A toy importer supplies supermarket and toy chains with gifts for children from about six years. Its buyers want a remote control car that changes into a robot and back while the child watches, and that drives in both shapes. The robot needs a clear head, chest, legs and outstretched arms. The car should pass for a low sports car, with nothing of the robot showing from above.

The chains renew their range every year and charge back each toy that is returned. Children will push the robot down by hand, hold it while it moves and stall it against furniture. None of this may break it. A parent changes the cells with an ordinary screwdriver and must not be able to lose the screw.

The toy is used indoors, on hard floors and thin mats. It runs on AA cells (IEC R6, at most 14.5 mm in diameter and 50.5 mm long), in the remote too. The radio uses the 27 MHz toy band.

The maker is a plastics moulder that assembles toys by hand. Its toolroom builds moulds with straight pulls and sliding side cores, but no unscrewing cores. The line has hand presses, simple jigs and screwdrivers, and no time to fit parts individually.

| Need | Target or limit |
|---|---|
| Volume | 100,000 sets a year |
| Car, over everything | at most 250 x 125 x 70 mm |
| Robot height | at least 150 mm |
| Car and remote, with cells | at most 500 g |
| Car supply | 4.5 V |
| Play on one set of cells | 0.5 h |
| Speed, both shapes | at least 0.6 m/s |
| Change of shape | one button, at most 2 s each way |
| Hand force, base held | 10 N on the chest, forward or back; 5 N on an arm |
| Radio range indoors | at least 8 m |
| Standards | EN 71-1, EN 62115 |

# The design

**1. What the brief asks in numbers**

I size the drives for a car of 400 g. I allow 100 g for everything that rises. The wheels must push about 0.8 N (a fifth of the car's weight) on a thin mat. The hardest load is the child's 10 N on a raised chest. I do not want small gears to carry that, so something must give way or meet a stop.

**2. The tail stays down and the bonnet rises level**

Motors and cells are heavy, so they stay in the tail, which becomes the robot's base. The floor plate becomes legs and torso, and the bonnet becomes the chest.

- *One hinged bar with the bonnet fixed to it* is simplest. But the bonnet would turn with the bar and stand on end, and upright arm hinges would end up nearly level.
- *A parallelogram* keeps the bonnet level. Torso and roof are its long bars, both 94 mm between pivots, and the nose joins their ends.

The bars turn 86°, from 13° below level to 17° forward of upright. The nose rises 94 x (cos 17° + sin 13°) = 111 mm and comes back 64 mm.

**3. Steering without front wheels**

The front wheels leave the floor with the nose, so they cannot steer the robot. Two rear wheels with a motor each, and a caster between the feet, work in both shapes. As a car, the front tyres hang 1.5 mm clear so that they do not scrub.

Each size 130 motor drives its wheel through 10:26, 10:26 and 10:28 teeth, module 0.5, together 18.9:1.

- Speed: 9,000 / 18.9 = 475 rpm on a 32 mm tyre, or 0.8 m/s.
- Push: 2 x 15 mN m / 16 mm = 1.9 N, against 0.8 N needed.

**4. A lift that holds itself and yields to a child**

Raising 100 g at the end of a 94 mm bar takes 0.1 x 9.81 x 0.094 = 0.092 N m. I rate the crank at 0.22 N m. A spur train alone can be driven back from the chest when the power is cut. A single-start worm with a lead angle of 4.8° locks. Worm and 24 teeth, then 10:32 twice and 10:30, give 737:1. At 9,000 rpm the stroke takes 1.2 s.

The output gear rides loose on the crank's spindle and drives it through six sloping ridges, pressed together by a 30 N spring. With a friction coefficient of 0.3, 30 N x 4 mm x tan(50° + 17°) gives 0.28 N m. Friction along the spindle adds to this, so I expect slip at 0.3 to 0.35 N m.

- *Chest pushed forward:* the clutch slips at about 0.35 / 0.09 = 4 N.
- *Chest pushed back:* the crank's tail already rests on a block of the gear case, so the clutch cannot help. 10 N x 90 mm = 0.9 N m, which is 112 N at 8 mm radius. On the 2 x 3.2 mm between corner radii that is 18 MPa; ABS yields near 40 MPa.

A 15 mm crank and a coupler turn the roof. The coupler's pin is held on both sides in the roof.

**5. Arms and head without motors**

Another motor in the nose would add 18 g at the end of the bars and more leads across the joints. The torso already turns 86° against the nose, so I use that motion. A cross pin 6.3 mm from the neck axis moves a slider 8.6 mm, and slots in the slider turn an 8.2 mm lever on each arm through 68°.

The doors, with front fenders and wheels, swing out on these arms. A second link beside each arm keeps the door parallel to the car. As a car, a keel under each door bracket drops into a 45° saddle, which wedges the door shut.

A rib on the roof pushes the neck, the head rises, and the head lifts a hatch in the bonnet. A torsion spring closes them.

**6. Stacking gears over cells under 70 mm**

Three cells lie crosswise ahead of the rear axle, under a deck 22 mm above the ground. The lift gearbox stands on that deck and fits under the roof. The wheel gearbox lies behind the cells, partly under the lift's motor, with the receiver board on top. The cell door hangs under the floor and leaves 3 mm of ground clearance, the caster's fork 2.1 mm. Hard floors allow that; if they drag on thin mats, caster and tyres must grow.

**7. Materials and what moulding asks of them**

- **ABS** for shells, cases and frames: walls of about 1.5 mm, draft, and side pins for cross bores.
- **Acetal** for gears, crank, caster and cam, which slide. The worm is PA6; its mould parts along the worm's axis because there are no unscrewing cores.
- **PA6-GF30** for arms, links and slider, which are slender and loaded.
- **TPE** tyres, stretched over their rims.
- **C10C steel** for 2 mm pins, headed or cropped and knurled. Bores for them are 1.97 mm to grip and 2.07 to 2.2 mm to turn.

**8. Bought parts, power and leads**

Bought are cells, motors, switches, speaker, lamps, contacts, connectors, the antenna, three gear shafts, washers, the captive door screws with their inserts, and tapping screws in two lengths, 2.3 x 6 and 2.3 x 8. Each wheel's bridge has a resettable fuse that holds 0.35 A and opens on a stall. Two limit switches close shortly before the ends of the lift's stroke. The controller then lands the lift on its stop at half voltage, and cuts the motors if a stroke takes over 4 s.

The lamps' leads cross neck and knee close to the axes, the speaker's only the knee, and the switch cam clamps them. Only the three motor plugs can be swapped, which harms nothing. The remote has two cells, two sticks and two buttons. Its encoder sleeps until a key is pressed.

**Making**

1. Mould ABS, acetal, nylon and TPE pieces; press pinions and worm on their motors.
2. Head or crop the pins, then knurl them.
3. Wind the springs; etch and populate both boards.

**Assembly and service**

1. Fit insert, contacts, switches and caster to the chassis.
2. Lay motors, gears and axles in the lower drive case; close it and screw on the board.
3. Build and close the lift gearbox, then screw it on.
4. Hang the torso on its shaft and pin on the nose frame with slider, arms and links.
5. Fit the roof. Thread the pointed cowl pin through roof, frame, hatch, spring and head in a jig.
6. Add bonnet, splitter and doors.
7. Plug in the leads, tune and test; tape the aerial into the rear body and fit this with its wing, then rear wheels, cells and door.
8. Build the remote face down.

For service, the robot is raised first, because as a car the doors lie over the rear body. Four screws then free this body. Once the aerial taped inside it is peeled off, it lifts away from board and gearboxes.

**Check against the brief**

- Volume: not yet shown; the bulk of the set is moulded, and it goes together with pressed pins, screws and a little glue, but mould and assembly times have to be worked out.
- Car size: met, 222 x 109 x 61 mm over mirrors and wing.
- Robot height: met, 177 mm to the open hatch.
- Looks: met as drawn; panels cover the robot from above, then the head rises and the doors swing 37 mm out.
- Mass: open; 450 g (car 345 g, remote 105 g) is an estimate, to be summed from the pieces; to be weighed.
- Supply: met, three cells in series. The largest, 3 x 14.5 = 43.5 mm, fit the 44 mm bay and leave the spring 3.8 mm.
- Play time: met by calculation; 2 x 0.35 A x 0.5 h = 0.35 Ah, of about 1 Ah in an alkaline AA at that load. A change of shape adds under 0.5 mAh.
- Speed: 0.8 m/s at 9,000 rpm; 0.6 m/s takes 6,800 rpm under load, which the motor's curve at 4.5 V must confirm; to be tested on worn cells.
- Change of shape: one button, about 1.5 s with the soft landing; 2 s takes 6,200 rpm, which hangs on the same curve.
- 10 N on the chest: forward, to be tested; back, not met yet. Clutch and stop suffice on paper, but the slip torque depends on friction, and a push back also pulls the lift gearbox against its two screws with about 70 N. This tips it and puts over 100 N on the front ear, 4.7 mm out from the case's wall, which bends its root with over 70 MPa. ABS does not bear that, so the ear must be thickened.
- 5 N on an arm: to be tested. Level with the arm, stress is about 13 MPa at its root and 20 MPa in the lever's peg. A push on the door's long tail twists both links and is the weak case, which still needs its sum.
- Pushing down, holding, stalling: clutch and fuses yield; wear of the clutch's ridges is to be tested, and sets their final shape.
- Range: to be tested, with a 160 mm whip on the remote and a wire aerial in the car.
- Standards: to be tested. The cell doors need a screwdriver and keep their screws.

Trade-offs I accept: each 8 mm arm hub can tilt 0.07 / 8 = 0.5° on its pin, so open doors may droop unequally. The front wheels only look as if they carry the car.

design.py (build123d, millimetres) builds the pieces and their assembly, and ends with product, the parts list, where each made piece names the folder of its shop programs. Its other words: bodies: what moves as one, the first standing still; joins: how the copies of a body hold; joints: a tree, each at 0 in the pose drawn; stops: copies that meet at the end of a range; loops: pins that close a linkage; couples: gears, screws, belts and cables; followers: pushed along until they touch; rolls: how it runs on the floor; springs: their two ends; cables: drawn only; order: each copy with the way it comes from, and how far; show: about six seconds of the product at work; along: threaded on before the wire is fixed; beside: lies by the product; yearly: how many are made in a year; spec: the ratings, loads, sizes and flows of such a product; drives: what moves each axis. Part 1 of 4:

FILE: design.py
"""Radio-controlled car that rises into a robot, with its remote. It stands as the robot, and faces -y."""

from functools import cache
from itertools import combinations
from math import acos, atan2, copysign, cos, degrees, dist, hypot, pi, radians, sin, sqrt, tan

from build123d import *


# Mouldings and fasteners
WALL, DRAFT, SHUT_OFF = 1.5, 0.8, 3.5  # an edge along which cavity and core shut on each other leans by the last
CORNER, ROOT, RIB_ROOT = WALL / 2, 0.5, 0.4  # radii of inside corners: between walls; round bosses and where a part sits close; of slim ribs
SCREW_D, PILOT, CLEAR, BOSS, WELL = 2.3, 1.8, 2.6, 4.8, 5.2  # tapping screws 2.3: pilot, clearance, boss, room for the head
SHORT_SCREW, LONG_SCREW = 6, 8
PIN_D, PIN_HEAD, PIN_HEAD_H, PIN_POINT = 2, 3.6, 0.8, 0.6
SHORT_PIN, HINGE_PIN, LONG_PIN, ROOT_PIN, PUSH_PIN_L, COWL_PIN_L, PIVOT_SHAFT = 8, 12, 14, 20, 26, 35, 55
TIGHT, SMOOTH_FIT = 1.97, 1.95  # bores on 2 mm steel: pressed on a knurl, pressed on a motor shaft
CLOSE, RUNNING, FREE = 2.07, 2.1, 2.2  # and turning: door linkage, lift and gears, wheels and hatch
PEG, PEG_HOLE = 2.4, 2.48  # pegs of trim are glued in
LEAD_IN, CUP_H = 0.3, 1.2  # chamfer of bores and pegs; collar that centres a screw boss
DOOR_CUP, DOOR_NECK, NECK_BORE = 3.2, 1.4, 1.8  # a cell door's cup for its screw; the waist is captive in the neck
DOOR_THREAD, DOOR_WAIST, DOOR_SCREW_L, INSERT_D, INSERT_L = 2, (1.5, 5), 8, 3, 4  # M2, into a brass insert
INSERT_DEPTH = DOOR_SCREW_L - DOOR_WAIST[1] + 0.2  # room for the thread when the screw is undone
INSERT_HOLE = INSERT_D - 0.3  # the insert is pressed in hot, and the plastic fills its knurl

# The lift: torso and roof are the long bars of a parallelogram. Points are (y, z).
LINK, LEAN, STROKE = 94, 17, 86
KNEE, ROOF_PIVOT = (-6, 36), (33, 56)
SLOPE = STROKE + LEAN - 90  # of the bars below level, as a car
NECK = (KNEE[0] - LINK * sin(radians(LEAN)), KNEE[1] - LINK * sin(radians(SLOPE)))  # in the nose's frame, which has the car's heights
COWL = (NECK[0] + ROOF_PIVOT[0] - KNEE[0], NECK[1] + ROOF_PIVOT[1] - KNEE[1])  # likewise
RISE = LINK * (cos(radians(LEAN)) + sin(radians(SLOPE)))
RETREAT = LINK * (cos(radians(SLOPE)) - sin(radians(LEAN)))
OUTPUT, CRANK, CRANK_UP = (18, 38.7), 15, 110  # crank's axis, radius, and angle from +y as a robot

# Wheels
TYRE_D, TYRE_W, RIM_D, TRACK = 32, 10, 25, 78
AXLE_Z, REAR_AXLE, FRONT_AXLE = TYRE_D / 2, 48, -2  # the front one in the nose's frame
FRONT_Z = AXLE_Z + 1.5  # the car steers on its caster, with the front tyres clear of the floor
CASTER_Y, CASTER_D, CASTER_W, CASTER_GROOVE, TRAIL = -38, 9, 4.2, 0.6, 4.5
CASTER_ARM, CASTER_CUP = (12.4, 15.5), 17.7  # as a car the torso rests on the cup's rim

# Chassis and cell bay
FLOOR, BAY_TOP = 4.5, 22
BAY_X, BAY_Y = 28.6, (-11.9, 32.4)
CELL_D, CELL_L, CELL_PITCH, CELL_Z = 14.3, 50.3, 14.5, 13  # IEC R6 (AA)
CELL_YS = [sum(BAY_Y) / 2 + k * CELL_PITCH for k in (-1, 0, 1)]
CONTACT_T, CONTACT_W, CONTACT_H, CONTACT_X, DIMPLE, CONTACT_PRESS = 1, 11.5, 12, 27.4, 0.5, 0.4
CONTACT_FREE = 7  # free height of a contact's coil: cells of 49.2 to 50.5 press it by 1.9 to 3.2
DOOR_SCREW, DOOR_TABS = (0, -17), (-12, 12)
BODY_SCREWS = [((34.4, 23), 17), ((-34.4, 23), 17), ((33.5, 91.5), 22), ((-33.5, 91.5), 22)]  # place, height of the seat
CHEEK = (24.5, 27.3)
POWER_SWITCH, POWER_SWITCH_H = (-20, 41), 3.8
LIMIT_SWITCHES = {"car": (-12.3, 29.4), "robot": (0.3, 33.4)}  # y, height of the top; each closes after 0.3, and the cam presses it 1
LIMIT_SIZE, LIMIT_PLUNGER, LIMIT_FREE, LIMIT_TRAVEL = (8.6, 4.8, 5.5), 2, 2.35, 1.5

# Wheel drives
MODULE, PINION, DRIVE_TEETH, AXLE_TEETH, SHIFT, BACKLASH = 0.5, 10, 26, 28, 0.3, 0.16
SECOND_Y = REAR_AXLE + MODULE * (PINION + AXLE_TEETH) / 2
FIRST_Y = SECOND_Y + MODULE * (PINION + DRIVE_TEETH) / 2
MOTOR_Y = FIRST_Y + MODULE * (PINION + DRIVE_TEETH) / 2
FIRST_X, SECOND_X, DRIVE_GEAR_L, END_PLAY = 0.7, 4.5, 8, 0.1  # ribs keep a first gear's wheel clear of the second gear's hub
MOTOR_W, MOTOR_H, MOTOR_L, MOTOR_SHAFT, MOTOR_BOSS, MOTOR_X = 20.1, 15.1, 25, 9.5, 6.15, 11.3  # size 130 (FA-130)
MOTOR_TAG, TAG_WINDOW = (4, 10.5, 2 - MOTOR_L), (13, 4.4)  # its tags stand on the flat of the end cap; the cases' window for them and the capacitor
DRIVE_HALF, HALF_AXLE = 9.3, 40
DRIVE_SCREWS = [(19.5, 58), (-19.5, 58), (0, 90.4)]
DRIVE_PEGS = [(28, 54.5), (-26, 52.8)]
BOARD_AT, BOARD_T, BOARD_SCREWS, BOARD_REST = (0, 80.5, 29.5), 1.2, [(24.5, 72), (-24.5, 72)], (10, 60)
RECEIVER_BOARD, AERIAL_PAD = [(-28.5, -14.5), (1, -14.5), (1, -27.5), (28.5, -27.5), (28.5, 14.5), (-28.5, 14.5)], (20.6, 12.8)  # about BOARD_AT
SOCKETS = {  # likewise: middle, kind. Only the motors share a kind, so no lead fits where it would do harm
    "battery": ((21.4, -17.8), "Battery"), "right motor": ((17.6, -11.4), "Small"), "left motor": ((-17.8, -11.4), "Small"), "lift motor": ((-10.4, -11.4), "Small"),
    "limits": ((8.4, -24), "Limit"), "torso": ((20.6, -24), "Wide")}
KINDS = {"Battery": ("XH", 2), "Small": ("PH", 2), "Limit": ("PH", 3), "Wide": ("PH", 4)}  # series of JST, poles
POLE_PITCH, SOCKET_ENDS, SOCKET_W = {"PH": 2, "XH": 2.5}, {"PH": 3.9, "XH": 4.9}, {"PH": 4.5, "XH": 5.75}
SOCKET_H, MATED_H, SOCKET_FLOOR = {"PH": 6, "XH": 7}, {"PH": 8, "XH": 9.8}, 1.2

# Lift gearbox
WORM_D, WORM_L, WORM_TEETH, LIFT_TEETH, OUT_MODULE, OUT_TEETH = 6, 8, 24, 32, 0.7, 30
UPPER_GAP, LOWER_GAP, STEP_ANGLE = OUT_MODULE * (PINION + OUT_TEETH) / 2, MODULE * (PINION + LIFT_TEETH) / 2, (22, -30)
MAIN_SHAFT = (OUTPUT[0] + UPPER_GAP * cos(radians(STEP_ANGLE[0])), OUTPUT[1] + UPPER_GAP * sin(radians(STEP_ANGLE[0])))
LAY_SHAFT = (MAIN_SHAFT[0] + LOWER_GAP * cos(radians(STEP_ANGLE[1])), MAIN_SHAFT[1] + LOWER_GAP * sin(radians(STEP_ANGLE[1])))
WORM_X, WORM_Z, LIFT_MOTOR_Y = -12, MAIN_SHAFT[1] - (WORM_D + MODULE * WORM_TEETH) / 2, MAIN_SHAFT[0] + 6.5
LIFT_LEFT, LIFT_SPLIT, LIFT_RIGHT = -23.7, -1.7, 15
LIFT_SCREWS, LIFT_PEGS = [(5, 51), (55, 46.6)], [(17, 55), (67.6, 43.2)]
LIFT_EARS, LIFT_EAR_Z, LIFT_EAR_T = [(19.7, 29.5), (-27.6, 59)], 26.6, 1.4
SPINDLE_D, SPINDLE_END, SPINDLE_PILOT, SPINDLE_HEX, HUB_D, CLUTCH_Z, CLUTCH_SPRING = 6.2, -14.5, -7, 4.8, 10, 12.9, (-13, 7.3)
TAIL_W, STOP_R, STOP_L = 4.4, (6.3, 9.8), 6.5  # the crank's tail, and the blocks that stop it: radii, length behind the face
CRANK_X, COUPLER_X = (15.3, 20.3), (20.6, 23.3)

# Arms and slider, in the nose's frame as a car
ARM_ROOT, ARM_REACH, ARM_SWING, LINK_OFFSET = (28.7, -10.5), (7, 45), 68, (-5.1, 7.2)
ARM_Z, PLATE_Z, SLIDER_Z = (23.2, 27.2), (19.3, 20.8), (21, 22.9)
EYE_D, EYE_Z, ROOT_FOOT, ROOT_GRIP = 4.4, (21.2, 29.2), 13.2, 3  # hubs of arms and links; the root pins stand in the frame and end in the bonnet
LEVER, LEVER_ANGLE, LEVER_PEG, DRIVE_PIN = 8.2, 234.4, 2.6, 6.3
SLIDER_TRAVEL = 2 * DRIVE_PIN * sin(radians(STROKE / 2))
SLIDER_GUIDE, GUIDE_FOOT = (18, -21.5), 15.5
PRONG, NECK_EAR, COWL_EAR, ROOF_LUG = (10, 14), (14.3, 17.5), (10.9, 14), (14.3, 17)
COWL_PIN_HEAD = ROOF_LUG[1] + 0.2
NOSE_SCREW, NOSE_SEAT, CHIN_SCREW, CHIN_SEAT = (27.6, -27.8), 17.4, (0, -49), 13.5
BRACKET_SCREWS, BRACKET_SEAT, BRACKET_PEG, BRACKET_PEG_D = [(50, 27.6), (56.5, 27.6)], 35.5, (34.5, 25.2), 3
KEEL, KEEL_Y, KEEL_H = (30.2, 31.4, 20.5), (51.5, 58), 3.5  # under each bracket: inner face, foot of its 45 degree flank, height of the foot
MIRROR_AT, MIRROR_TONGUE, LAMP_AT, LAMP_SEAT = (37.5, 32.4), (4, 4.4, 3.2), (36.2, -32.5), 21
HATCH_HALF, HATCH_FRONT = 10.2, -26

# Torso (y runs from the knee toward -LINK, z is its back) and head (about the cowl pin, upright)
SPEAKER_D, SPEAKER_H, SPEAKER_Y, SPEAKER_Z = 27, 4.5, -67, -9.2
SPEAKER_SCREWS = [(15.6, SPEAKER_Y), (-15.6, SPEAKER_Y)]
CAM_SCREW, CAM_PEG, CAM_Z = (0, -29), (0, -36), -1.5
LEAD_CLAMP, LEAD_D = (3.4, 8.4), 0.8  # the cam pinches the four leads here, beside its peg
CHEST_Z, THIGH_Z, CHEST_BACK, LEG_BACK = -11.5, -8, -4.5, 4
SHIELD_PEGS, THIGH_PEGS = [(0, -58), (0, -75)], [(14.5, -36), (17.5, -31)]
HEAD_SPLIT, NECK_SCREWS, NECK_PAD = -6.5, [(6.2, -7.8), (-6.2, -7.8)], (-1, -9.5)
NECK_PEGS, SMALL_PEG = [(2.6, -5.4), (-2.6, -5.4)], 1.6
WING_SCREWS, WING_SEAT = [(16, 82), (-16, 82)], 43.5

# Remote, about the middle between its sticks
REMOTE_AT, REMOTE_TURN = (-98, -37), 5
REMOTE_SPLIT, REMOTE_FACE, STICK_X, STICK_Z, STICK_R, STICK_W, STICK_TILT = 18, 29, 37, 27.8, 8.5, 6, 10
RING_D, RING_Z, BUTTON_AT, BUTTON_TURN, BUTTON_SIZE = 29, 32.5, (14, -18), 18, (12, 8)
REMOTE_BOARD_Z, TACT, TACT_H, TACT_TRAVEL, TACT_Y, SPRING_Y = 20, 6, 4.3, 0.3, 10.2, 4.4
REMOTE_SCREWS = [(47, -48), (-47, -48), (0, -33), (46.1, 10.1), (-46.1, 10.1)]
REMOTE_BAY_Y, REMOTE_CELL_Z, REMOTE_DOOR_SCREW = (-14.4, 15.4), 9.2, (0, -19.8)  # two cells
REMOTE_BOARD_SCREWS = [(22, 0.5), (-22, 0.5)]
REMOTE_SOCKET, ANTENNA_PAD = (-20, 7.2), (0, 13.4)
ANTENNA_D, ANTENNA_L, ANTENNA_Y = 3.4, 160, 20.5

ADD, CUT, KEEP = Mode.ADD, Mode.SUBTRACT, Mode.INTERSECT
SIDE = Plane.YZ  # sketches in (y, z), heights along x
FRONT = Plane.XZ  # sketches in (x, z), heights along -y


# ---------------------------------------------------------------- features

def polar(r, angle, about=(0, 0)):
    return (about[0] + r * cos(radians(angle)), about[1] + r * sin(radians(angle)))


def turned(point, angle):
    return polar(hypot(*point), degrees(atan2(point[1], point[0])) + angle)


def moved(point, by):
    return (point[0] + by[0], point[1] + by[1])


def flipped(points):
    return [(-p[0], *p[1:]) for p in points]


def symmetric(half):
    """A whole outline from its right half."""
    return half + flipped([p for p in reversed(half) if p[0]])


def box(x0, x1, y0, y1):
    return [(x0, y0), (x1, y0), (x1, y1), (x0, y1)]


def about(at, w, h):
    return box(at[0] - w / 2, at[0] + w / 2, at[1] - h / 2, at[1] + h / 2)


def strip(a, b, width):
    """A bar from a to b with nearly full round ends."""
    angle, half = degrees(atan2(b[1] - a[1], b[0] - a[0])), width / 2
    return [(*polar(half * sqrt(2), angle + turn, end), 0.9 * half) for end, turn in ((b, -45), (b, 45), (a, 135), (a, 225))]


def winding(points):
    return copysign(1, sum(a[0] * b[1] - b[0] * a[1] for a, b in zip(points, points[1:] + points[:1])))


def inset(points, by):
    """The same corners with every side moved inward."""
    way, out = winding(points), []
    for a, p, b in zip(points[-1:] + points, points, points[1:] + points[:1]):
        u, v = (Vector(*p[:2]) - Vector(*a[:2])).normalized(), (Vector(*b[:2]) - Vector(*p[:2])).normalized()
        q = Vector(*p[:2]) + Vector(-u.Y - v.Y, u.X + v.X) * (way * by / (1 + u.dot(v)))
        out.append((q.X, q.Y, *[max(r - by * copysign(1, way * u.cross(v).Z), 0.5) for r in p[2:]]))
    return out


def sketch(points, r=0):
    """A face on XY through corners (x, y) or (x, y, radius)."""
    corners = []
    for a, p, b in zip(points[-1:] + points, points, points[1:] + points[:1]):
        at, radius = Vector(*p[:2]), p[2] if len(p) > 2 else r
        u, v = (Vector(*a[:2]) - at).normalized(), (Vector(*b[:2]) - at).normalized()
        half = acos(max(-1, u.dot(v))) / 2
        reach = radius / tan(half)
        corners.append([at + u * reach, at + (u + v).normalized() * (radius / sin(half) - radius), at + v * reach] if radius and half < 1.5 else [at])
    edges = []
    for corner, following in zip(corners, corners[1:] + corners[:1]):
        edges += [Edge.make_three_point_arc(*corner)] if len(corner) > 1 else []
        edges.append(Edge.make_line(corner[-1], following[0]))
    return Face(Wire(edges))


def prism(points, z0, z1, on=Plane.XY, r=0, taper=DRAFT):
    """The sketch drawn from height z0 to z1, narrowing by the taper."""
    face, way = on.offset(z0) * sketch(points if winding(points) * (z1 - z0) > 0 else points[::-1], r), on.z_dir * (z1 - z0)
    return Solid.extrude_taper(face, way, taper) if taper else Solid.extrude(face, way)


def post(at, d, z0, z1, on=Plane.XY, taper=DRAFT):
    """A round of diameter d at height z0, narrowing by the taper toward z1."""
    base, h = Plane(on.from_local_coords((*at, z0)), z_dir=on.z_dir * (z1 - z0)), abs(z1 - z0)
    return Solid.make_cone(d / 2, d / 2 - h * tan(radians(taper)), h, base) if taper else Solid.make_cylinder(d / 2, h, base)


def twins(*shapes):
    return [*shapes, *(s.mirror(Plane.YZ) for s in shapes)]


def pad(points, z0, z1, on=Plane.XY, r=0, taper=DRAFT, mode=ADD, twin=False):
    """Extrudes a sketch into the piece at hand; twin: on the left side too."""
    solid = prism(points, z0, z1, on, r, taper)
    add(twins(solid) if twin else solid, mode=mode)


def pocket(points, z0, z1, on=Plane.XY, r=0, taper=DRAFT, twin=False):
    pad(points, z0, z1, on, r, taper, CUT, twin)


def bosses(spots, d, tip, root, on=Plane.XY, twin=False):
    """Bosses of diameter d at the tip, thicker by the draft at the root."""
    solids = [post(at, d, tip, root, on, -DRAFT) for at in spots]
    add(twins(*solids) if twin else solids)


def holes(spots, d, mouth, end, on=Plane.XY, taper=0, twin=False):
    solids = [post(at, d, mouth, end, on, taper) for at in spots]
    add(twins(*solids) if twin else solids, mode=CUT)


def lead_ins(spots, d, mouth, way, on=Plane.XY, twin=False):
    """Chamfers the mouth of holes of diameter d, which run on that way (1 or -1)."""
    holes(spots, d + 2 * LEAD_IN, mouth, mouth + 1.2 * way * LEAD_IN, on, 45, twin)


def bores(spots, d, mouth, end, on=Plane.XY, twin=False):
    """Straight holes with a lead-in at the mouth."""
    holes(spots, d, mouth, end, on, 0, twin)
    lead_ins(spots, d, mouth, copysign(1, end - mouth), on, twin)


def pegs(spots, d, root, tip, on=Plane.XY):
    """Straight pegs with a chamfered tip."""
    shoulder = tip - copysign(LEAD_IN, tip - root)
    add([post(at, d, root, shoulder, on, 0) + post(at, d, shoulder, tip, on, 45) for at in spots])


def cups(spots, seat):
    """Flared collars on hollow posts, which centre the screw boss that comes down on them."""
    add([post(at, WELL + 2.1, seat, seat + CUP_H, taper=3) - post(at, BOSS + 0.1, seat, seat + CUP_H, taper=-12) for at in spots])


def pilots(spots, mouth, end, on=Plane.XY, twin=False):
    """Cored holes for the tapping screws."""
    holes(spots, PILOT, mouth, end, on, 0.6, twin)


def tub(points, z0, z1, edge, on=Plane.XY, r=0, taper=DRAFT):
    """A prism that is rounded all round its far end."""
    solid = prism(points, z0, z1, on, r, taper)
    return solid.fillet(edge, solid.faces().sort_by(Axis((0, 0, 0), on.z_dir * (z1 - z0)))[-1].edges())


def joints(sheets):
    """Each edge between two of the faces: as it runs round the first, the first, the second."""
    sides = {}
    for face in sheets:
        for edge in face.edges():
            sides.setdefault(edge, []).append((edge, face))
    return [(*pair[0], pair[1][1]) for pair in sides.values() if len(pair) == 2]


def round_corners(r, *rooms, twin=False):
    """Rounds the sharp inside corners of the piece at hand that lie in one of the rooms (x0, x1, y0, y1, z0, z1)."""
    rooms = [*rooms, *((-x1, -x0, *rest) for x0, x1, *rest in rooms if twin)]
    within = lambda edge, room: all(room[2 * k] - 0.01 < v < room[2 * k + 1] + 0.01 for t in (0, 0.5, 1) for k, v in enumerate(edge @ t))
    fillet([edge for edge, own, other in joints(faces())
            if any(within(edge, room) for room in rooms) and own.normal_at(edge @ 0.5).cross(edge % 0.5).dot(other.normal_at(edge @ 0.5)) > 0.5], r)


def eased(room, r=CORNER):
    """A room that is open at the bottom, with its other edges rounded."""
    room = room.solid()
    return room.fillet(r, room.edges() - room.faces().sort_by(Axis.Z)[0].edges())


def foot_of(at, z, reach=2.8):
    """The room round the root of a boss."""
    return (at[0] - reach, at[0] + reach, at[1] - reach, at[1] + reach, z, z)


def fin(profile, x0, x1, parting, r=0):
    """A plate with that side profile (y, z), x0 to x1 thick at the parting and drafted away from it."""
    low, high = min(p[1] for p in profile) - 1, max(p[1] for p in profile) + 1
    lean = lambda z: abs(z - parting) * tan(radians(0.6))
    levels = [low, *([parting] if low < parting < high else []), high]
    section = [(x1 - lean(z), z) for z in levels] + [(x0 + lean(z), z) for z in reversed(levels)]
    return (prism(profile, x0 - 1, x1 + 1, SIDE, r, 0) & prism(section, -200, 200, FRONT, taper=0)).solid()


def spun(profile, on=Plane.XY):
    """Revolves an outline (radius, height) about the normal of the plane."""
    return on * Solid.revolve(Plane.XZ * sketch(profile), 360, Axis.Z)


def gem(rim, rim_z, crown, base_z, wall=0):
    """A faceted boss: drafted sides from base_z to the rim, then flat facets to the crown's points. With a wall: the room in it, open at the base."""
    way = copysign(1, rim_z - base_z)
    points = [Vector(*p, rim_z) for p in rim] + [Vector(*p, base_z) for p in inset(rim, -abs(rim_z - base_z) * tan(radians(1.5)))] + [Vector(p) for p in crown]
    points, planes = [tuple(p) for p in points], {}
    dot = lambda a, b: a[0] * b[0] + a[1] * b[1] + a[2] * b[2]
    cross = lambda a, b: (a[1] * b[2] - a[2] * b[1], a[2] * b[0] - a[0] * b[2], a[0] * b[1] - a[1] * b[0])
    for a, b, c in combinations(points, 3):
        n = cross([q - p for p, q in zip(a, b)], [q - p for p, q in zip(a, c)])
        for size in (s * hypot(*n) for s in (1, -1) if hypot(*n) > 1e-6):
            m = [v / size for v in n]
            if all(dot(m, p) < dot(m, a) + 1e-6 for p in points):
                planes[tuple(round(v, 4) + 0.0 for v in m)] = (m, dot(m, a) - (wall if m[2] * way > -0.999 else -bool(wall)))
    planes, corners = list(planes.values()), {}
    for (a, p), (b, q), (c, r) in combinations(planes, 3):
        if abs(det := dot(a, cross(b, c))) > 1e-7:
            at = [(p * u + q * v + r * w) / det for u, v, w in zip(cross(b, c), cross(c, a), cross(a, b))]
            if all(dot(m, at) < d + 1e-6 for m, d in planes) and all(dist(at, other) > 1e-4 for other in corners):
                corners[tuple(at)] = None
    faces = []
    for m, d in planes:
        if len(ring := [Vector(p) for p in corners if abs(dot(m, p) - d) < 1e-5]) > 2:
            flat = Plane(sum(ring, Vector()) / len(ring), z_dir=m)
            ring.sort(key=lambda p: atan2(*tuple(flat.to_local_coords(p))[1::-1]))
            faces.append(Face(Wire.make_polygon(ring)))
    return Solid(Shell(faces)).fix()


def gem_room(rim, rim_z, crown, base_z, wall):
    """As gem; in a room of the full wall, facets that meet steeply do so in a radius."""
    room = gem(rim, rim_z, crown, base_z, wall)
    for edge, *pair in joints(face for face in room.faces() if wall == WALL and abs(face.center().Z - base_z) > wall):
        m, n = (face.normal_at() for face in pair)
        if m.get_angle(n) > 33 and edge.length > 2:
            middle, out = edge @ 0 - (m + n) * ((CORNER - 0.002) / (1 + m.dot(n))) - edge % 0 * 3, (m + n).normalized()
            ring = [middle + way * (CORNER * k) for way, k in ((m, 1), (m, 2), (out, 4), (n, 2), (n, 1))]
            cove = Wire([Edge.make_three_point_arc(ring[0], middle + out * CORNER, ring[-1]), *Wire.make_polygon(ring, close=False).edges()])
            room -= Solid.extrude(Face(cove), edge % 0 * (edge.length + 6))
    return room


def blend(rows, y):
    """The row at y, on curves that pass through the given rows and never overshoot them."""
    rates = [[(v - u) / (b[0] - a[0]) for u, v in zip(a, b)] for a, b in zip(rows, rows[1:])]
    slopes = [rates[0], *([2 * p * q / (p + q) if p * q > 0 else 0 for p, q in zip(a, b)] for a, b in zip(rates, rates[1:])), rates[-1]]
    k = min(max(sum(r[0] <= y for r in rows) - 1, 0), len(rows) - 2)
    h = rows[k + 1][0] - rows[k][0]
    t = (y - rows[k][0]) / h
    return [(1 + 2 * t) * (1 - t) ** 2 * a + t * (1 - t) ** 2 * h * p + t * t * (3 - 2 * t) * b + t * t * (t - 1) * h * q for a, b, p, q in zip(rows[k], rows[k + 1], slopes[k], slopes[k + 1])]


def skin(rows, crowns, wall=0, whole=True, span=None, count=12, on=Plane.XY):
    """A creased body lofted along y. A row is y, then x and z of each crease from left to right (whole: from the middle outward); crowns: how
    far each panel between two creases bulges. With a wall: the room under it, open at the bottom."""
    def controls(y):
        row = blend(rows, y)
        creases = [Vector(x, z) for x, z in zip(row[1::2], row[2::2])]
        out = [creases[0]]
        for a, b, crown in zip(creases, creases[1:], crowns):
            out += [(a + b) / 2 + Vector(a.Y - b.Y, b.X - a.X) * crown, b]
        return [Vector(-p.X, p.Y) for p in out[:0:-1]] + out if whole else out

    def section(y):
        points = controls(y)
        if wall:
            lines = []
            for a, b, ahead, behind in zip(points, points[1:], *(zip(c, c[1:]) for c in (controls(y + 0.5), controls(y - 0.5)))):
                normal = Vector(b.Y - a.Y, a.X - b.X).normalized()
                lines.append((normal, wall * min(hypot(1, normal.dot(ahead[0] + ahead[1] - behind[0] - behind[1]) / 2), 2)))
            inner = []
            for p, (m, u), (n, v) in zip(points[1:], lines, lines[1:]):
                inner.append(p + (m + n) * ((u + v) / 2 / (1 + m.dot(n))))
            ends = [Vector(p.X + u / m.X + m.Y / m.X * wall, p.Y - wall) for p, (m, u) in ((points[0], lines[0]), (points[-1], lines[-1]))]
            points = [ends[0], *inner, ends[1]]
        points = [on.from_local_coords((p.X, y, p.Y)) for p in points]
        return Wire([*(Edge.make_bezier(*points[k:k + 3]) for k in range(0, len(points) - 1, 2)), Edge.make_line(points[-1], points[0])])

    y0, y1 = span or (rows[0][0] - wall / 2, rows[-1][0] + wall / 2)
    return Solid.make_loft([section(y0 + (y1 - y0) * k / (count - 1)) for k in range(count)])


def gear_sketch(teeth, module=MODULE):
    """Involute teeth, 20 degrees, the first on +x. Pinions are shifted out and wheels in."""
    shift, pitch = SHIFT if teeth == PINION else 0 if teeth == WORM_TEETH else -SHIFT, module * teeth / 2
    base, tip, root = pitch * cos(radians(20)), pitch + module * (0.95 + shift), pitch - module * (1.25 - shift)
    involute = lambda r: tan(acos(base / r)) - acos(base / r)
    half = lambda r: degrees((pi / 2 + 2 * shift * tan(radians(20)) - BACKLASH / 2) / teeth + involute(pitch) - involute(max(r, base)))
    edges = []
    for k in range(teeth):
        flank = lambda side, k=k: [polar(r, 360 * k / teeth + side * half(r)) for r in (root, max(root + 0.6 * (tip - root), pitch), tip)]
        up, down = flank(-1), flank(1)[::-1]
        edges += [Edge.make_three_point_arc(*up), Edge.make_line(up[-1], down[0]), Edge.make_three_point_arc(*down), Edge.make_line(down[-1], flank(-1, k + 1)[0])]
    return Face(Wire(edges))


def teeth(count, z0, z1, module=MODULE):
    extrude(Pos(0, 0, z0) * gear_sketch(count, module), z1 - z0, dir=(0, 0, 1))


def hexagon(flats):
    return [polar(flats / sqrt(3), 60 * k) for k in range(6)]


# ---------------------------------------------------------------- nose: the robot's chest. Heights are those of the car.

LINK_ROOT = moved(ARM_ROOT, LINK_OFFSET)
BONNET = [  # y; middle, spine crease, valley beside the fender, foot
    (-60, 0, 15.5, 7, 14.8, 33, 8, 34, 0), (-54, 0, 19.6, 8, 18.7, 33, 11.5, 34, 0), (-46, 0, 23.9, 10.3, 22.7, 33, 16.3, 34.2, 0),
    (-38, 0, 27.4, 12.4, 26.2, 33.3, 20.3, 34.6, 0), (-27, 0, 31, 12.6, 30.2, 34, 25.8, 35.6, 0), (-16, 0, 34.6, 12.6, 34.2, 35.5, 31.8, 37.4, 0),
    (-5, 0, 38.4, 12.6, 38.1, 37.5, 35.9, 39.6, 0), (15, 0, 41.5, 12.6, 41.3, 38.5, 37.5, 40.7, 0)]
BONNET_CROWNS = (0.015, 0.045, 0.004)
FENDER = [  # y; inner foot, inner crease, ridge, shoulder, outer foot
    (-43.5, 32.2, 1, 32.8, 9.8, 34.4, 11, 35.9, 9.6, 36.5, 1), (-40, 30.8, 1, 31.7, 15.2, 34.7, 17.6, 37.2, 14.4, 38.1, 1),
    (-35, 29.4, 1, 30.6, 20.4, 35.4, 23.6, 38.9, 19.2, 40, 1), (-27, 27.4, 1, 28.8, 25.4, 36.2, 29.6, 40.7, 26, 42.1, 1),
    (-18, 26, 1, 27.6, 29.8, 37, 35.2, 42.2, 32.8, 43.9, 1), (-6, 27.4, 1, 29.3, 34.3, 38, 39.4, 42.6, 37.6, 44.5, 1),
    (4, 29.6, 1, 31.6, 36.2, 38.2, 40.6, 42.2, 39, 44.2, 1), (15, 31, 1, 33, 37, 38.4, 41, 41.8, 39.6, 43.9, 1)]
FENDER_CROWNS = (0.004, 0.05, 0.12, 0.004)
LIP = [(0, -56.5), (8, -54.3), (31, -39)]
COWL_EDGE = [(HATCH_HALF + 0.4, -3.6), (20, -1.4), (30, 3.6), (37.8, 8.5)]
HOOD_PLAN = symmetric([(0, -62), (47, -62), (47, -7), (41.8, 1.5), *COWL_EDGE[::-1], (HATCH_HALF + 0.4, HATCH_FRONT - 0.4, 3)])
HOOD_HEM = [(-70, -5), (-70, 8), (-37, 8), (-30.5, 12), (-26.5, 17.5), (-22.5, 28, 12), (-13, 36.5, 14), (25, 36.8), (25, -5)]
HOOD_VENT = [(12, -37), (13.6, -39.2), (29, -21.5), (28, -17.8)]
HOOD_COWL = [(11.8, -15), (24, -7), (36, 6.6), (30, 6), (11.8, -2)]
HEADLAMP = [(35.2, -39), (39.6, -28), (40, -13), (38.6, -13), (33, -30)]
HATCH_STEP = symmetric([(0, -30), (9, -28.8), (12.2, -25), (11.4, -16)])
BLADE, BLADE_Z = [(1, -60.1), (9, -58), (32.4, -42.3), (32.2, -40), (30.2, -40.1), (8.2, -54.7), (0, -56.9)], (11.8, 13.3)
FIN = [(8.1, -54.8), (9.9, -53.5), (15.2, -57.5), (13.6, -58.6), (10.5, -57.5)]
FANG_ROOM = [(-38, 7), (-37.2, 17.3), (-34.5, 20.2), (-33, 21.1), (-33, 7)]  # opens the fender's room into the bonnet's
HOOD_WALL, HEM_X = 1.6, 39


@cache
def bonnet(wall=0):
    return skin(BONNET, BONNET_CROWNS, wall)


@cache
def fender(wall=0):
    return skin(FENDER, FENDER_CROWNS, wall, whole=False, span=(FENDER[0][0] + 2.6 * wall, FENDER[-1][0] + wall), count=14)


def fang_clip(wall=0):
    """Drafts the blunt front of each fender."""
    return prism([(-43 + 3.2 * wall, -3), (-42 + 3.2 * wall, 30), (-42 + 3.2 * wall, 50), (30, 50), (30, -3)], 20, 50, SIDE, taper=0)


def make_hood():
    with BuildPart() as hood:
        add(bonnet())
        pad(symmetric([*LIP, (36, -35.5), (45, -20), (45, 20)]), -1, 50, taper=0, mode=KEEP)
        add(twins(fender() & fang_clip()))
        add(twins(fender(HOOD_WALL) & fang_clip(HOOD_WALL)), mode=CUT)
        add(bonnet(HOOD_WALL) - twins(fender() & prism(box(20, 50, -50, -39.5), 0, 30)), mode=CUT)
        pad(HOOD_PLAN, -5, 50, taper=0, mode=KEEP)
        pocket(HOOD_HEM, HEM_X, 50, SIDE, taper=0, twin=True)
        pocket([*HOOD_HEM[:5], (HOOD_HEM[4][0], -5)], 27, HEM_X + 1, SIDE, taper=0, twin=True)
        add(twins(prism(FANG_ROOM, 31, 33.2, SIDE, taper=0) & fang_clip(HOOD_WALL)), mode=CUT)
        add(twins(prism(HEADLAMP, 12, 40, r=0.6, taper=0) - fender(0.4)), mode=CUT)
        pocket(HOOD_VENT, 15, 45, r=0.6, taper=0, twin=True)
        add(twins(prism(HOOD_COWL, 25, 45, taper=0) - bonnet(0.45) - fender()), mode=CUT)
        add(prism(HATCH_STEP, 25, 45, taper=0) - bonnet(0.35), mode=CUT)
        # the blade across the mouth hangs on the fangs and on two fins
        for z in BLADE_Z:
            pad([*BLADE, *flipped(BLADE[-2::-1])], sum(BLADE_Z) / 2, z, taper=3)
        pad([(30.3, -43.5), (32.3, -42.2), (32.1, -40.1), (30.3, -40.2)], BLADE_Z[0] + 0.3, 8, twin=True)
        pad(FIN, BLADE_Z[0], 9.6, taper=3, twin=True)
        add(twins(gem(FIN, BLADE_Z[0] + 0.6, [(7.25, -53.65, 18.5), (8.7, -52.8, 18.4), (8.6, -54.6, 18.3), (14, -57.7, 13.2)], BLADE_Z[0] - 0.1)))
        # screw bosses, and seats for the headlamps
        add(twins(post(NOSE_SCREW, BOSS, PLATE_Z[1], 31, taper=-DRAFT) & bonnet(0.8)))
        add(post(CHIN_SCREW, BOSS, CHIN_SEAT, 25, taper=-DRAFT) & bonnet(0.8))
        pilots([NOSE_SCREW], PLATE_Z[1], PLATE_Z[1] + 5.1, twin=True)
        pilots([CHIN_SCREW], CHIN_SEAT, CHIN_SEAT + 6.5)
        add(twins(post(LAMP_AT, 5.4, LAMP_SEAT, 30, taper=-DRAFT) & fender(0.8)))
        holes([LAMP_AT], 3.6, LAMP_SEAT + 2, 30, taper=-6, twin=True)
        holes([LAMP_AT], 4, LAMP_SEAT, 8, taper=-0.6, twin=True)
        holes([LAMP_AT], 3.08, LAMP_SEAT, LAMP_SEAT + 3, twin=True)
        # sockets for the upper ends of the root pins; they keep arms and links on
        add(twins(*(post(at, 4.6, EYE_Z[1] + 0.15, 40, taper=-DRAFT) & skin_ for at, skin_ in ((ARM_ROOT, bonnet(0.8)), (ARM_ROOT, fender(0.8)), (LINK_ROOT, bonnet(0.8))))))
        holes([ARM_ROOT, LINK_ROOT], FREE - 0.05, ROOT_FOOT + ROOT_PIN + 0.2, EYE_Z[1], taper=-0.6, twin=True)
        lead_ins([ARM_ROOT, LINK_ROOT], FREE, EYE_Z[1] + 0.15, 1, twin=True)
    return hood.part


SPLITTER_Z = (5, 6.5)
SPLITTER_PLAN = [(0, -58), (10.5, -56), (15, -58), (30, -48), (43.5, -35.5), (45, -25.5), (31.8, -25.5), (30.5, -23.6), (23, -23.6), (22.6, -37.4), (13, -44.5), (0, -44.5)]
GRILLE = [(0, -53.6), (7.4, -51.6), (28.3, -37.6), (27.6, -36.5), (6.9, -50.4), (0, -52.3)]


def make_splitter():
    with BuildPart() as splitter:
        pad(box(-50, 50, -60, -20), *SPLITTER_Z, taper=0)
        pad(symmetric(GRILLE), SPLITTER_Z[1] - 0.5, 16.5)
        # hollow posts up to the frame and the bonnet; the outer ones clear the roots of the girders
        bosses([NOSE_SCREW], WELL + 2.2, PLATE_Z[0] - ROOT, SPLITTER_Z[1], twin=True)
        add(twins(post(NOSE_SCREW, WELL + 2.2, PLATE_Z[0] - ROOT, PLATE_Z[0], taper=40)))
        round_corners(ROOT, (-50, 50, -60, -20, SPLITTER_Z[1], SPLITTER_Z[1]))
        bosses([CHIN_SCREW], WELL + 2.2, CHIN_SEAT, SPLITTER_Z[1])
        for spots, seat in (([NOSE_SCREW, *flipped([NOSE_SCREW])], NOSE_SEAT), ([CHIN_SCREW], CHIN_SEAT - WALL)):
            holes(spots, WELL, seat, 4, taper=-DRAFT)
            holes(spots, CLEAR, seat + 2, seat)
        pad(symmetric(SPLITTER_PLAN), 0, 25, taper=0, mode=KEEP)
        cups([CHIN_SCREW], CHIN_SEAT)
        # winglets, each with a window in the floor beside it
        add(twins(gem([(42.2, -35.5), (43.5, -35.5), (45, -25.5), (43.4, -25.5)], 8, [(43.7, -26, 14.4), (44.7, -26, 14.4), (43.4, -28.5, 13.6), (44.3, -28.5, 13.6)], SPLITTER_Z[0])))
        pocket([(38.3, -36), (41.2, -34.5), (41.8, -29.5), (39, -29.5)], 4, 7, r=0.6, taper=0, twin=True)
        add(twins(gem([(29, -47), (30.2, -46.3), (34, -38.5), (32.6, -38.5)], 7, [(32.2, -40.5, 7.7), (33, -40.5, 7.7)], 6)))
    return splitter.part


FRAME_PLAN = [(0, -45.5), (15, -44), (24, -35), (30.8, -31), (31.3, -8.4), (26, -5.8), (26, -0.3), (COWL_EAR[0], -0.3), (COWL_EAR[0], -16.8), (0, -16.8)]
FRAME_WINDOW = box(-PRONG[1] - 0.3, PRONG[1] + 0.3, -42.3, -25.5)
SPRING_LEDGE, LEDGE_T, LEDGE_END, LEDGE_KNEE = COWL[0] - 1.9, 1.4, 6.5, COWL[1] - 2  # rear face, thickness, inner end, and the height under which it is cut back for the skull
LEDGE = [(LEDGE_END, LEDGE_KNEE), (8.2, COWL[1] - 4.6), (COWL_EAR[0] + 0.5, COWL[1] - 4.6), (COWL_EAR[0] + 0.5, COWL[1] + 1), (LEDGE_END + 0.5, COWL[1] + 1), (LEDGE_END, COWL[1] + 0.5)]  # x, z
SLIDER_STOP, GIRDER = box(13.5, 20.9, -4.4, -1.6), (22.2, 23.75)


def make_nose_frame():
    with BuildPart() as frame:
        pad(box(-35, 35, -50, 5), *PLATE_Z, taper=0)
        bosses([ARM_ROOT, LINK_ROOT], 4.6, ROOT_FOOT - 1, PLATE_Z[0], twin=True)
        pad(box(*GIRDER, NECK[0] + 2.6, LINK_ROOT[1] - 1.4), PLATE_Z[0], 14.3, twin=True)  # girders: they carry the couple between torso and roof, and clock the splitter
        pad(box(GIRDER[0] + 0.5, ARM_ROOT[0] - 1.4, ARM_ROOT[1] - 0.75, ARM_ROOT[1] + 0.75), PLATE_Z[0], 14.3, twin=True)
        bosses([SLIDER_GUIDE], 4.6, GUIDE_FOOT, PLATE_Z[0], twin=True)
        round_corners(ROOT, (-35, 35, -50, 5, PLATE_Z[0], PLATE_Z[0]))
        pad(symmetric(FRAME_PLAN), 0, 25, taper=0, mode=KEEP)
        pocket(FRAME_WINDOW, 15, 25, taper=0)
        # ears: down to the torso, up to the roof
        add(twins(fin([(NECK[0] - 6, PLATE_Z[1]), (NECK[0] - 3.2, NECK[1] - 3.3, 3), (NECK[0] + 3.2, NECK[1] - 3.3, 3), (NECK[0] + 6, PLATE_Z[1])], *NECK_EAR, PLATE_Z[0])))
        round_corners(ROOT, (NECK_EAR[1], NECK_EAR[1], NECK[0] - 6, NECK[0] + 6, PLATE_Z[0], PLATE_Z[0]), twin=True)
        add(twins(fin([(-4.5, PLATE_Z[0]), (-0.3, PLATE_Z[0]), (COWL[0] + 3.6, 31.5), (COWL[0] + 3.2, COWL[1] + 3.2, 3), (COWL[0] - 3.2, COWL[1] + 3.2, 3), (-4, 25)], *COWL_EAR, PLATE_Z[0])))
        # ledges close to the pin, inside the swing of the head's collar: they locate the hatch by its ears, and the right one takes the spring's leg
        pad(LEDGE, -SPRING_LEDGE, LEDGE_T - SPRING_LEDGE, FRONT, taper=0, twin=True)
        bosses([ARM_ROOT, LINK_ROOT], EYE_D, EYE_Z[0] - 0.1, PLATE_Z[1], twin=True)
        pad(SLIDER_STOP, PLATE_Z[1], ARM_Z[0] - 0.2, taper=0, twin=True)  # backs the slider when a door is pushed forward
        pad(box(21.2, 22.5, -33, -23), PLATE_Z[1], SLIDER_Z[1] - 0.2, taper=0, twin=True)
        bores([ARM_ROOT, LINK_ROOT], TIGHT, EYE_Z[0] - 0.1, ROOT_FOOT, twin=True)
        holes([ARM_ROOT, LINK_ROOT], TIGHT, ROOT_FOOT + ROOT_GRIP, EYE_Z[0], taper=-0.6, twin=True)  # drafted above the knurl's seat
        bores([SLIDER_GUIDE], TIGHT, PLATE_Z[1], 12, twin=True)
        holes([SLIDER_GUIDE], TIGHT, GUIDE_FOOT + ROOT_GRIP, PLATE_Z[1], taper=-0.6, twin=True)
        holes([NOSE_SCREW], CLEAR, 24, 15, twin=True)
        holes([NECK], TIGHT, -20, 20, SIDE)
        holes([COWL], TIGHT, -20, 20, SIDE)
        lead_ins([NECK], TIGHT, NECK_EAR[1], -1, SIDE, twin=True)
        lead_ins([COWL], TIGHT, COWL_EAR[1], -1, SIDE, twin=True)
    return frame.part


LEVER_PIN = polar(LEVER, LEVER_ANGLE)
FORK_Y, FORK_W = NECK[0] - SLIDER_TRAVEL / 2, 16


def make_slider():
    """In its place as a car; it comes back by SLIDER_TRAVEL."""
    slot_y, (x, y) = ARM_ROOT[1] + LEVER_PIN[1], SLIDER_GUIDE
    with BuildPart() as slider:
        pad(symmetric([(0, FORK_Y - 2.7), (FORK_W / 2, FORK_Y - 2.7), (FORK_W / 2, -26), (9.5, -24.5), (14.9, -24.5), (14.9, -33), (21, -33), (21, slot_y - 4.6), (26.3, slot_y - 4.6, 1),
                       (26.3, slot_y + 2.8, 1), (21.6, slot_y + 2.8), (20.6, slot_y + 3.9), (15, slot_y + 3.9), (10, -16), (0, -16)]), *SLIDER_Z, taper=0)
        pad(about((0, FORK_Y), FORK_W, 5.4), SLIDER_Z[0], 17.6)
        pocket(about((0, FORK_Y), FORK_W + 2, CLOSE), 17, NECK[1] + DRIVE_PIN + PIN_D / 2 + 0.3, taper=0)
        pad(about((0, FORK_Y), FORK_W, 5.4), SLIDER_Z[1], SLIDER_Z[1] + 1.3, taper=42)
        pocket(strip((x, y + 0.3), (x, y - SLIDER_TRAVEL - 0.3), 2.3), 20, 24, taper=0, twin=True)
        pocket(strip((ARM_ROOT[0] - LEVER - 0.2, slot_y), (ARM_ROOT[0] + LEVER_PIN[0] + 0.1, slot_y), LEVER_PEG + 0.06), 20, 24, taper=0, twin=True)
    return slider.part


ARM_PLAN = [(-2.6, -2.7, 2.4), (2.6, -2.7, 2.4), (2.6, 29.5), (7.4, 32.5), (9.4, 47.4, 2.2), (4.6, 47.4, 2.2), (1.6, 35), (-2.3, 31.5)]
LINK_PLAN = [(-2.5, -2.6, 2.3), (2.5, -2.6, 2.3), (2.5, 25.5), (5.5, 30), (6, 34.5), (9.4, 42.5), (9.4, 47.4, 2.2), (4.7, 47.4, 2.2), (1.4, 32), (-2.5, 22)]


def eyes(faces, ends):
    """The long hubs at both ends of an arm or link."""
    for face, end in zip(faces, ends):
        bosses([(0, 0), ARM_REACH], EYE_D, end, face - copysign(0.2, end - face))
    for end, other in (ends, ends[::-1]):
        bores([(0, 0), ARM_REACH], CLOSE, end, other)


def make_right_arm():
    """About its root, folded. The step in its edge clears the wheel well."""
    with BuildPart() as arm:
        pad(ARM_PLAN, *ARM_Z)
        pad(strip((0, 0), LEVER_PIN, 4.6), ARM_Z[0], ARM_Z[0] + 3.6)
        pegs([LEVER_PIN], LEVER_PEG, ARM_Z[0], SLIDER_Z[0])
        eyes(ARM_Z, EYE_Z)
    return arm.part


def make_follower_link():
    """Flat, so the left one is the right one turned over."""
    half, eye = (ARM_Z[1] - ARM_Z[0]) / 2, (EYE_Z[1] - EYE_Z[0]) / 2
    with BuildPart() as link:
        pad(LINK_PLAN, 0, half)
        pad(LINK_PLAN, 0, -half)
        eyes((-half, half), (-eye, eye))
    return link.part


ARM_END = moved(ARM_ROOT, ARM_REACH)
LINK_END = moved(LINK_ROOT, ARM_REACH)
BRACKET_X, BRACKET_Z, BRACKET_BEVEL, TRAY_Z = (28.2, 40.3), (19.5, 32.5), 0.9, KEEL[2] + KEEL_H


def bracket_mouth():
    """What lies ahead of the bracket's open front, which leans as the mould's halves shut across it."""
    return prism(box(20, 31, 10, 40), BRACKET_X[0], BRACKET_X[1] + 1, SIDE, taper=-SHUT_OFF)


def make_right_bracket():
    """A block, open inward and forward, in which arm and link end."""
    (x0, x1), (z0, z1) = BRACKET_X, BRACKET_Z
    with BuildPart() as bracket:
        pad([(31, z0), (46.5, z0), (46.5, TRAY_Z), (60.5, TRAY_Z), (60.5, z1, 1.2), (31, z1, 1.2)], x0, x1, SIDE)
        pocket([(x0 - 1, z1 - BRACKET_BEVEL - 1), (x0 + BRACKET_BEVEL + 1, z1 + 1), (x0 - 1, z1 + 1)], -30, -62, FRONT, taper=0)
        add(bracket_mouth(), mode=CUT)
        pocket(box(29, 45.2, EYE_Z[0] - 0.25, EYE_Z[1] + 0.25), x0, x1 - WALL, SIDE, taper=0.6)
        # the rear end is a shallow tray, open inward; the door's bosses are screwed against its back
        pocket(box(46.6, 59.3, 25.1, 30.6), x0, BRACKET_SEAT - WALL, SIDE, r=0.6)
        pocket(box(46.6, 62, 23, 34), x1, BRACKET_SEAT, SIDE)
        # as a car the keel sits in the chassis' saddle, which carries the door's tail and wedges it shut
        inner, foot, low = KEEL
        add(prism([(inner, low), (foot, low), (foot + KEEL_H + 0.2, TRAY_Z + 0.2), (inner, TRAY_Z + 0.2)], -40, -70, FRONT, taper=0) & prism(box(*KEEL_Y, 10, 30), inner, x1, SIDE))
        holes(BRACKET_SCREWS, SCREW_D + 0.1, x0, x1, SIDE)
        bores([BRACKET_PEG], BRACKET_PEG_D + 0.05, x1, x1 - 2, SIDE)
        bores([ARM_END, LINK_END], TIGHT, z0, z0 + HINGE_PIN + 0.05)
    return bracket.part


DOOR = [  # y; then z and x of: inner foot, sill, belt line, top edge, inner edge of the ledge
    (-25, -1, 36, 0, 45.5, 28, 46, 37.2, 45.6, 40.5, 36), (-8, -1, 36, 0, 45.4, 30, 46, 37.4, 45.4, 41, 36), (4, -1, 36, 0, 45, 30, 45.9, 37.2, 44.2, 41.4, 36),
    (18, -1, 36, 0, 43.8, 27, 45, 35.8, 42.8, 39.8, 36), (34, -1, 36, 0, 42.3, 27, 44, 36, 42.4, 39, 36), (55, -1, 36, 0, 41, 29, 43.6, 38.8, 42.8, 42, 36),
    (80, -1, 36, 0, 40.6, 33, 44, 43, 43.6, 46.2, 36), (99, -1, 36, 0, 40.6, 36, 44.4, 45.6, 44.1, 48.6, 36)]
DOOR_CROWNS = (0.004, -0.012, 0.03, 0.04)
DOOR_SIDE = [(-24.2, 5), (62.5, 5), (66, 14), (82, 29), (96, 42), (95, 52), (8, 52), (2, 38.4), (-23.8, 38.4, 21), (-22.9, 9), (-24.2, 8)]
DOOR_PLAN = [(44.2, -30), (44.2, -8), (42.6, 1.7), (38.5, 8.8), (38.5, 12), (40.3, 30), (37, 88), (37, 100), (50, 100), (50, -30)]
WELL_R, WELL_X, WELL_LIP, MIRROR_X = 17, 31.7, 43.2, 44
GUSSET = [(35, 20), (35, 30), (39.5, 38.5), (39.5, 46), (50, 46), (50, 20)]  # x, z
SPAR, SPAR_END = [(35, 50), (35, 62), (42, 92), (50, 92), (50, 50)], (89, 38.5)  # its plan, and y and z of its end
ACROSS = Plane((0, 0, 0), x_dir=(0, 0, 1), z_dir=(-1, 0, 0))
WHEEL_PLANE = Plane((0, FRONT_AXLE, FRONT_Z), x_dir=(0, 1, 0), z_dir=(1, 0, 0))


@cache
def door(wall=0):
    return skin(DOOR, DOOR_CROWNS, wall, whole=False, count=14, on=ACROSS).mirror(Plane.YZ)


def well_trim():
    """The wheel well is open below. The edge leans, as the mould's halves shut along it."""
    return prism([(-30, 8.8), (-17, 8.8), (-9, 10.8), (6, 10.8), (12, 7.3), (30, 7.3), (30, 45), (-30, 45)], 30, 48, SIDE, taper=-SHUT_OFF)


def well_room(grow=0):
    """It flares where it passes through the skin."""
    r, x = WELL_R + grow, WELL_X + 1.4 - 2 * grow
    return spun([(0, x), (r - 0.2, x, 2.5), (r + 0.05, WELL_LIP), (r + 0.4, 48), (0, 48)], WHEEL_PLANE)

def make_right_panel():
    """Door, front fender and wheel well in one, in its place as a car."""
    r, x = WELL_R, WELL_X
    with BuildPart() as panel:
        add(door())
        room = door(WALL)
        add(room.fillet(2 * CORNER, [edge for edge in room.edges() if edge.length > 100 and (edge @ 0.5).X > 39 and (edge @ 0.5).Z > 30]), mode=CUT)
        # a spar and gussets bring a knock on the door's tip into the bosses
        (y0, z), (y1, _) = BRACKET_SCREWS
        rib = lambda outline: prism(outline, BRACKET_SEAT + 0.3, 45, SIDE, taper=-0.6) & door(0.7)
        gussets = {y: rib(box(y - 0.5, y + 0.5, z, 45)) & prism(GUSSET, -y + 2, -y - 2, FRONT, taper=0) for y in (y0, y1)}
        for y, gusset in gussets.items():
            add(gusset)
            round_corners(RIB_ROOT, (36, 44, y - 0.7, y + 0.7, z - 1, 45))
        slope = degrees(atan2(SPAR_END[1] - z, SPAR_END[0] - y1))
        spar = rib([moved(turned(p, slope), (y1, z)) for p in box(2, dist((y1, z), SPAR_END), -0.55, 0.55)]) & prism(SPAR, 20, 50, taper=0)
        add(spar)
        round_corners(RIB_ROOT, (41, 44, y1 + 1, SPAR_END[0] + 1, z - 1, SPAR_END[1] + 1))
        pad(DOOR_SIDE, 30, 50, SIDE, taper=0, mode=KEEP)
        pad(DOOR_PLAN, 0, 60, taper=0, mode=KEEP)
        # they stand further in than the skin's edge, as high as the bosses
        add([spar, *gussets.values()])
        add([rib(box(y0, y1, z - 0.5, z + 0.5)), prism(box(y0 - 14, y0, z - 0.5, z + 0.5), BRACKET_X[1] + 0.2, 45, SIDE, taper=-DRAFT) & door(0.7)])
        well = spun([(0, x), (r + 1.1, x, 3.9), (r + 1.4, 44.6), (0, 44.6)], WHEEL_PLANE)
        add(well & well_trim())
        add(well_room(), mode=CUT)
        # stub axle boss on its stepped pad
        pad(box(-5.3, 5.5, -4.8, 5.3), x + 0.2, x - 1.3, WHEEL_PLANE, r=1, taper=0)
        pad(box(0, 10, -5.8, 3.6), x + 0.2, x - 0.6, WHEEL_PLANE, r=1, taper=0)
        bosses([(0, 0)], 8.4, 26.4, x, WHEEL_PLANE)
        add(post((0, 0), 4.6, x + 1, x + 1.8, WHEEL_PLANE, 0))
        add(spun([(3.1, 26), (2.9, x - 1), (2, x - 1), (1.9, 26)], WHEEL_PLANE), mode=CUT)
        bores([(0, 0)], TIGHT, x + 1.8, 25, WHEEL_PLANE)
        add([post(at, 4.4, BRACKET_SEAT, 46, SIDE, -DRAFT) & door(0.7) for at in BRACKET_SCREWS] + [post(at, 4.4, BRACKET_SEAT, 37, SIDE, -DRAFT) for at in BRACKET_SCREWS])
        pilots(BRACKET_SCREWS, BRACKET_SEAT, BRACKET_SEAT + 6, SIDE)
        # a peg far from the screws clocks the door on its bracket
        add(post(BRACKET_PEG, 4.8, BRACKET_X[1], 46, SIDE, -DRAFT) & (door(0.7) + post(BRACKET_PEG, 6, 38, 42, SIDE, 0)))
        pegs([BRACKET_PEG], BRACKET_PEG_D, BRACKET_X[1], BRACKET_X[1] - 1.4, SIDE)
        w, h, depth = MIRROR_TONGUE
        pad(about(MIRROR_AT, w + 2.4, h + 2.4), MIRROR_X, MIRROR_X - depth, SIDE, r=1, taper=0)
        pocket(about(MIRROR_AT, w + 0.08, h + 0.08), MIRROR_X - depth - 0.1, 46, SIDE, taper=0)
    return panel.part


def make_mirror():
    """About the root of its tongue, which points to -x and is glued right through the door."""
    glass = [(1.4, 5.4, 0.9), (4.8, 4, 0.9), (10.6, 7.2, 0.9), (9.4, 9.6, 0.9), (1.6, 10.2, 0.9)]
    w, h, depth = MIRROR_TONGUE
    with BuildPart() as mirror_:
        for side in (1, -1):
            pad(glass, 0, 2.1 * side, FRONT, taper=14)
            pad([(0, -h / 2 - 0.6), (2, -h / 2), (5.6, 5.6), (2.2, 5.6), (0, h / 2 + 0.6)], 0, (w / 2 + 0.05) * side, FRONT, taper=3)
        pad(about((0, 0), w, h), 0.4, LEAD_IN - depth, SIDE, taper=0)
        pad(about((0, 0), w, h), LEAD_IN - depth, -depth, SIDE, taper=45)
    return mirror_.part


def make_left_arm():
    with BuildPart() as arm:
        add(make_right_arm().mirror(Plane.YZ))
    return arm.part


def make_left_bracket():
    with BuildPart() as bracket:
        add(make_right_bracket().mirror(Plane.YZ))
    return bracket.part


def make_left_panel():
    with BuildPart() as panel:
        add(make_right_panel().mirror(Plane.YZ))
    return panel.part


# ---------------------------------------------------------------- roof, hatch and head

ROOF = [  # in the nose's frame as a car: y; middle, edge of the roof, window sill, foot
    (-5, 0, 39.4, 24, 37.6, 35, 33, 36, 26), (6, 0, 44.6, 24, 42, 36, 35.5, 37, 26), (22, 0, 51.5, 23, 48.6, 36, 38, 37.2, 26), (40, 0, 57.4, 22, 54.8, 35, 41, 36.4, 26),
    (58, 0, 60, 22, 57.8, 33.8, 44, 35.4, 26), (78, 0, 60.5, 22.5, 58.8, 32.6, 47.5, 34.4, 26), (103, 0, 60.3, 24.5, 59.4, 32, 50, 34, 26)]
ROOF_CROWNS = (0.035, 0.1, 0.004)
ROOF_HEM = [(-10, 20), (-10, 34), (9, 34.4), (19, 37.2), (40, 39.6), (78, 46), (110, 49), (110, 20)]
ROOF_END = (ROOF_PIVOT[0] + RETREAT, ROOF_PIVOT[1])
ROOF_LIP = 1  # the skin ends so far behind the pivot; as a robot this edge hangs over the lift case
ROOF_PLAN = symmetric([(0, COWL[0] + 1.2), (HATCH_HALF + 0.4, COWL[0] + 1.2), *[moved(p, (0, 1.1)) for p in COWL_EDGE[:3]], (40, 11.2), (40, ROOF_END[0] - 6),
                       (CHEEK[0] - 0.3, ROOF_END[0] - 6), (CHEEK[0] - 0.3, ROOF_END[0] + ROOF_LIP), (0, ROOF_END[0] + ROOF_LIP)])
WINDSCREEN, SIDE_WINDOW = [(0, 10), (21.5, 10), (19, 40), (0, 42)], [(26.5, 16), (32.5, 22), (30.5, 62), (25, 68), (24.5, 42)]
ROOF_EYE, EYE_SEAT = polar(CRANK, CRANK_UP + STROKE, ROOF_END), 27.5
ROOF_RIB = moved(COWL, turned((NECK_PAD[0] + 0.9, NECK_PAD[1]), STROKE))


@cache
def cabin(wall=0):
    return skin(ROOF, ROOF_CROWNS, wall)


def lug(at, r, top):
    """Side profile of a lug that hangs down round a pin."""
    return [(at[0] - r - 2, top), (at[0] - r, at[1] - r, r - 0.2), (at[0] + r, at[1] - r, r - 0.2), (at[0] + r + 0.6, top)]


def make_roof():
    with BuildPart() as roof:
        add(cabin())
        add(cabin(HOOD_WALL), mode=CUT)
        add([prism(pane, 30, 70, r=1.5, taper=0) - cabin(0.4) for pane in (symmetric(WINDSCREEN), SIDE_WINDOW, flipped(SIDE_WINDOW))], mode=CUT)
        lugs = [*twins(fin(lug(COWL, 3.2, 48), *ROOF_LUG, 44)), fin(lug(ROOF_EYE, 3, 62), COUPLER_X[0] - 4.3, COUPLER_X[0] - 0.3, 60), fin(lug(ROOF_EYE, 3.4, 62), COUPLER_X[1] + 0.3, 34, 60),
                fin([(ROOF_RIB[0] - 1.1, 52), (ROOF_RIB[0] - 0.9, ROOF_RIB[1] - 0.9, 0.85), (ROOF_RIB[0] + 0.9, ROOF_RIB[1] - 0.9, 0.85), (ROOF_RIB[0] + 1.1, 52)], -2, 2, 50)]
        add([solid & cabin(0.8) for solid in lugs])
        pad(ROOF_PLAN, 10, 70, taper=0, mode=KEEP)
        pocket(ROOF_HEM, 25, 45, SIDE, taper=0, twin=True)
        y, z = ROOF_END
        add(twins(fin([(y - 5, z + 2.8), (y - 3.1, z - 3.1, 2.9), (y + 3.1, z - 3.1, 2.9), (y + 3.3, z + 2), (y + 1, z + 2.8)], 20.6, CHEEK[0] - 0.4, z + 2)))
        bores([COWL], RUNNING, ROOF_LUG[1], 0, SIDE, twin=True)
        bores([ROOF_END], RUNNING, CHEEK[0] - 0.4, 0, SIDE, twin=True)
        bores([ROOF_EYE], TIGHT, EYE_SEAT, 10, SIDE)
        holes([ROOF_EYE], PIN_HEAD + 0.8, EYE_SEAT, 40, SIDE, -DRAFT)  # the coupler's pin goes in through the side, and is held at both ends
    return roof.part


HATCH_TOP = [(HATCH_FRONT, 30.9), (-15.5, 34.5), (-3.5, 39.6), (COWL[0] + 0.4, 44.4)]
HATCH_EAR = (4.3, 6.3)
HATCH_RIDGE = symmetric([(0, -21.6), (9, -19.6), (9, -18.4), (0, -20.4)])
HATCH_PAD = moved(COWL, turned((-1.5, 13), STROKE))
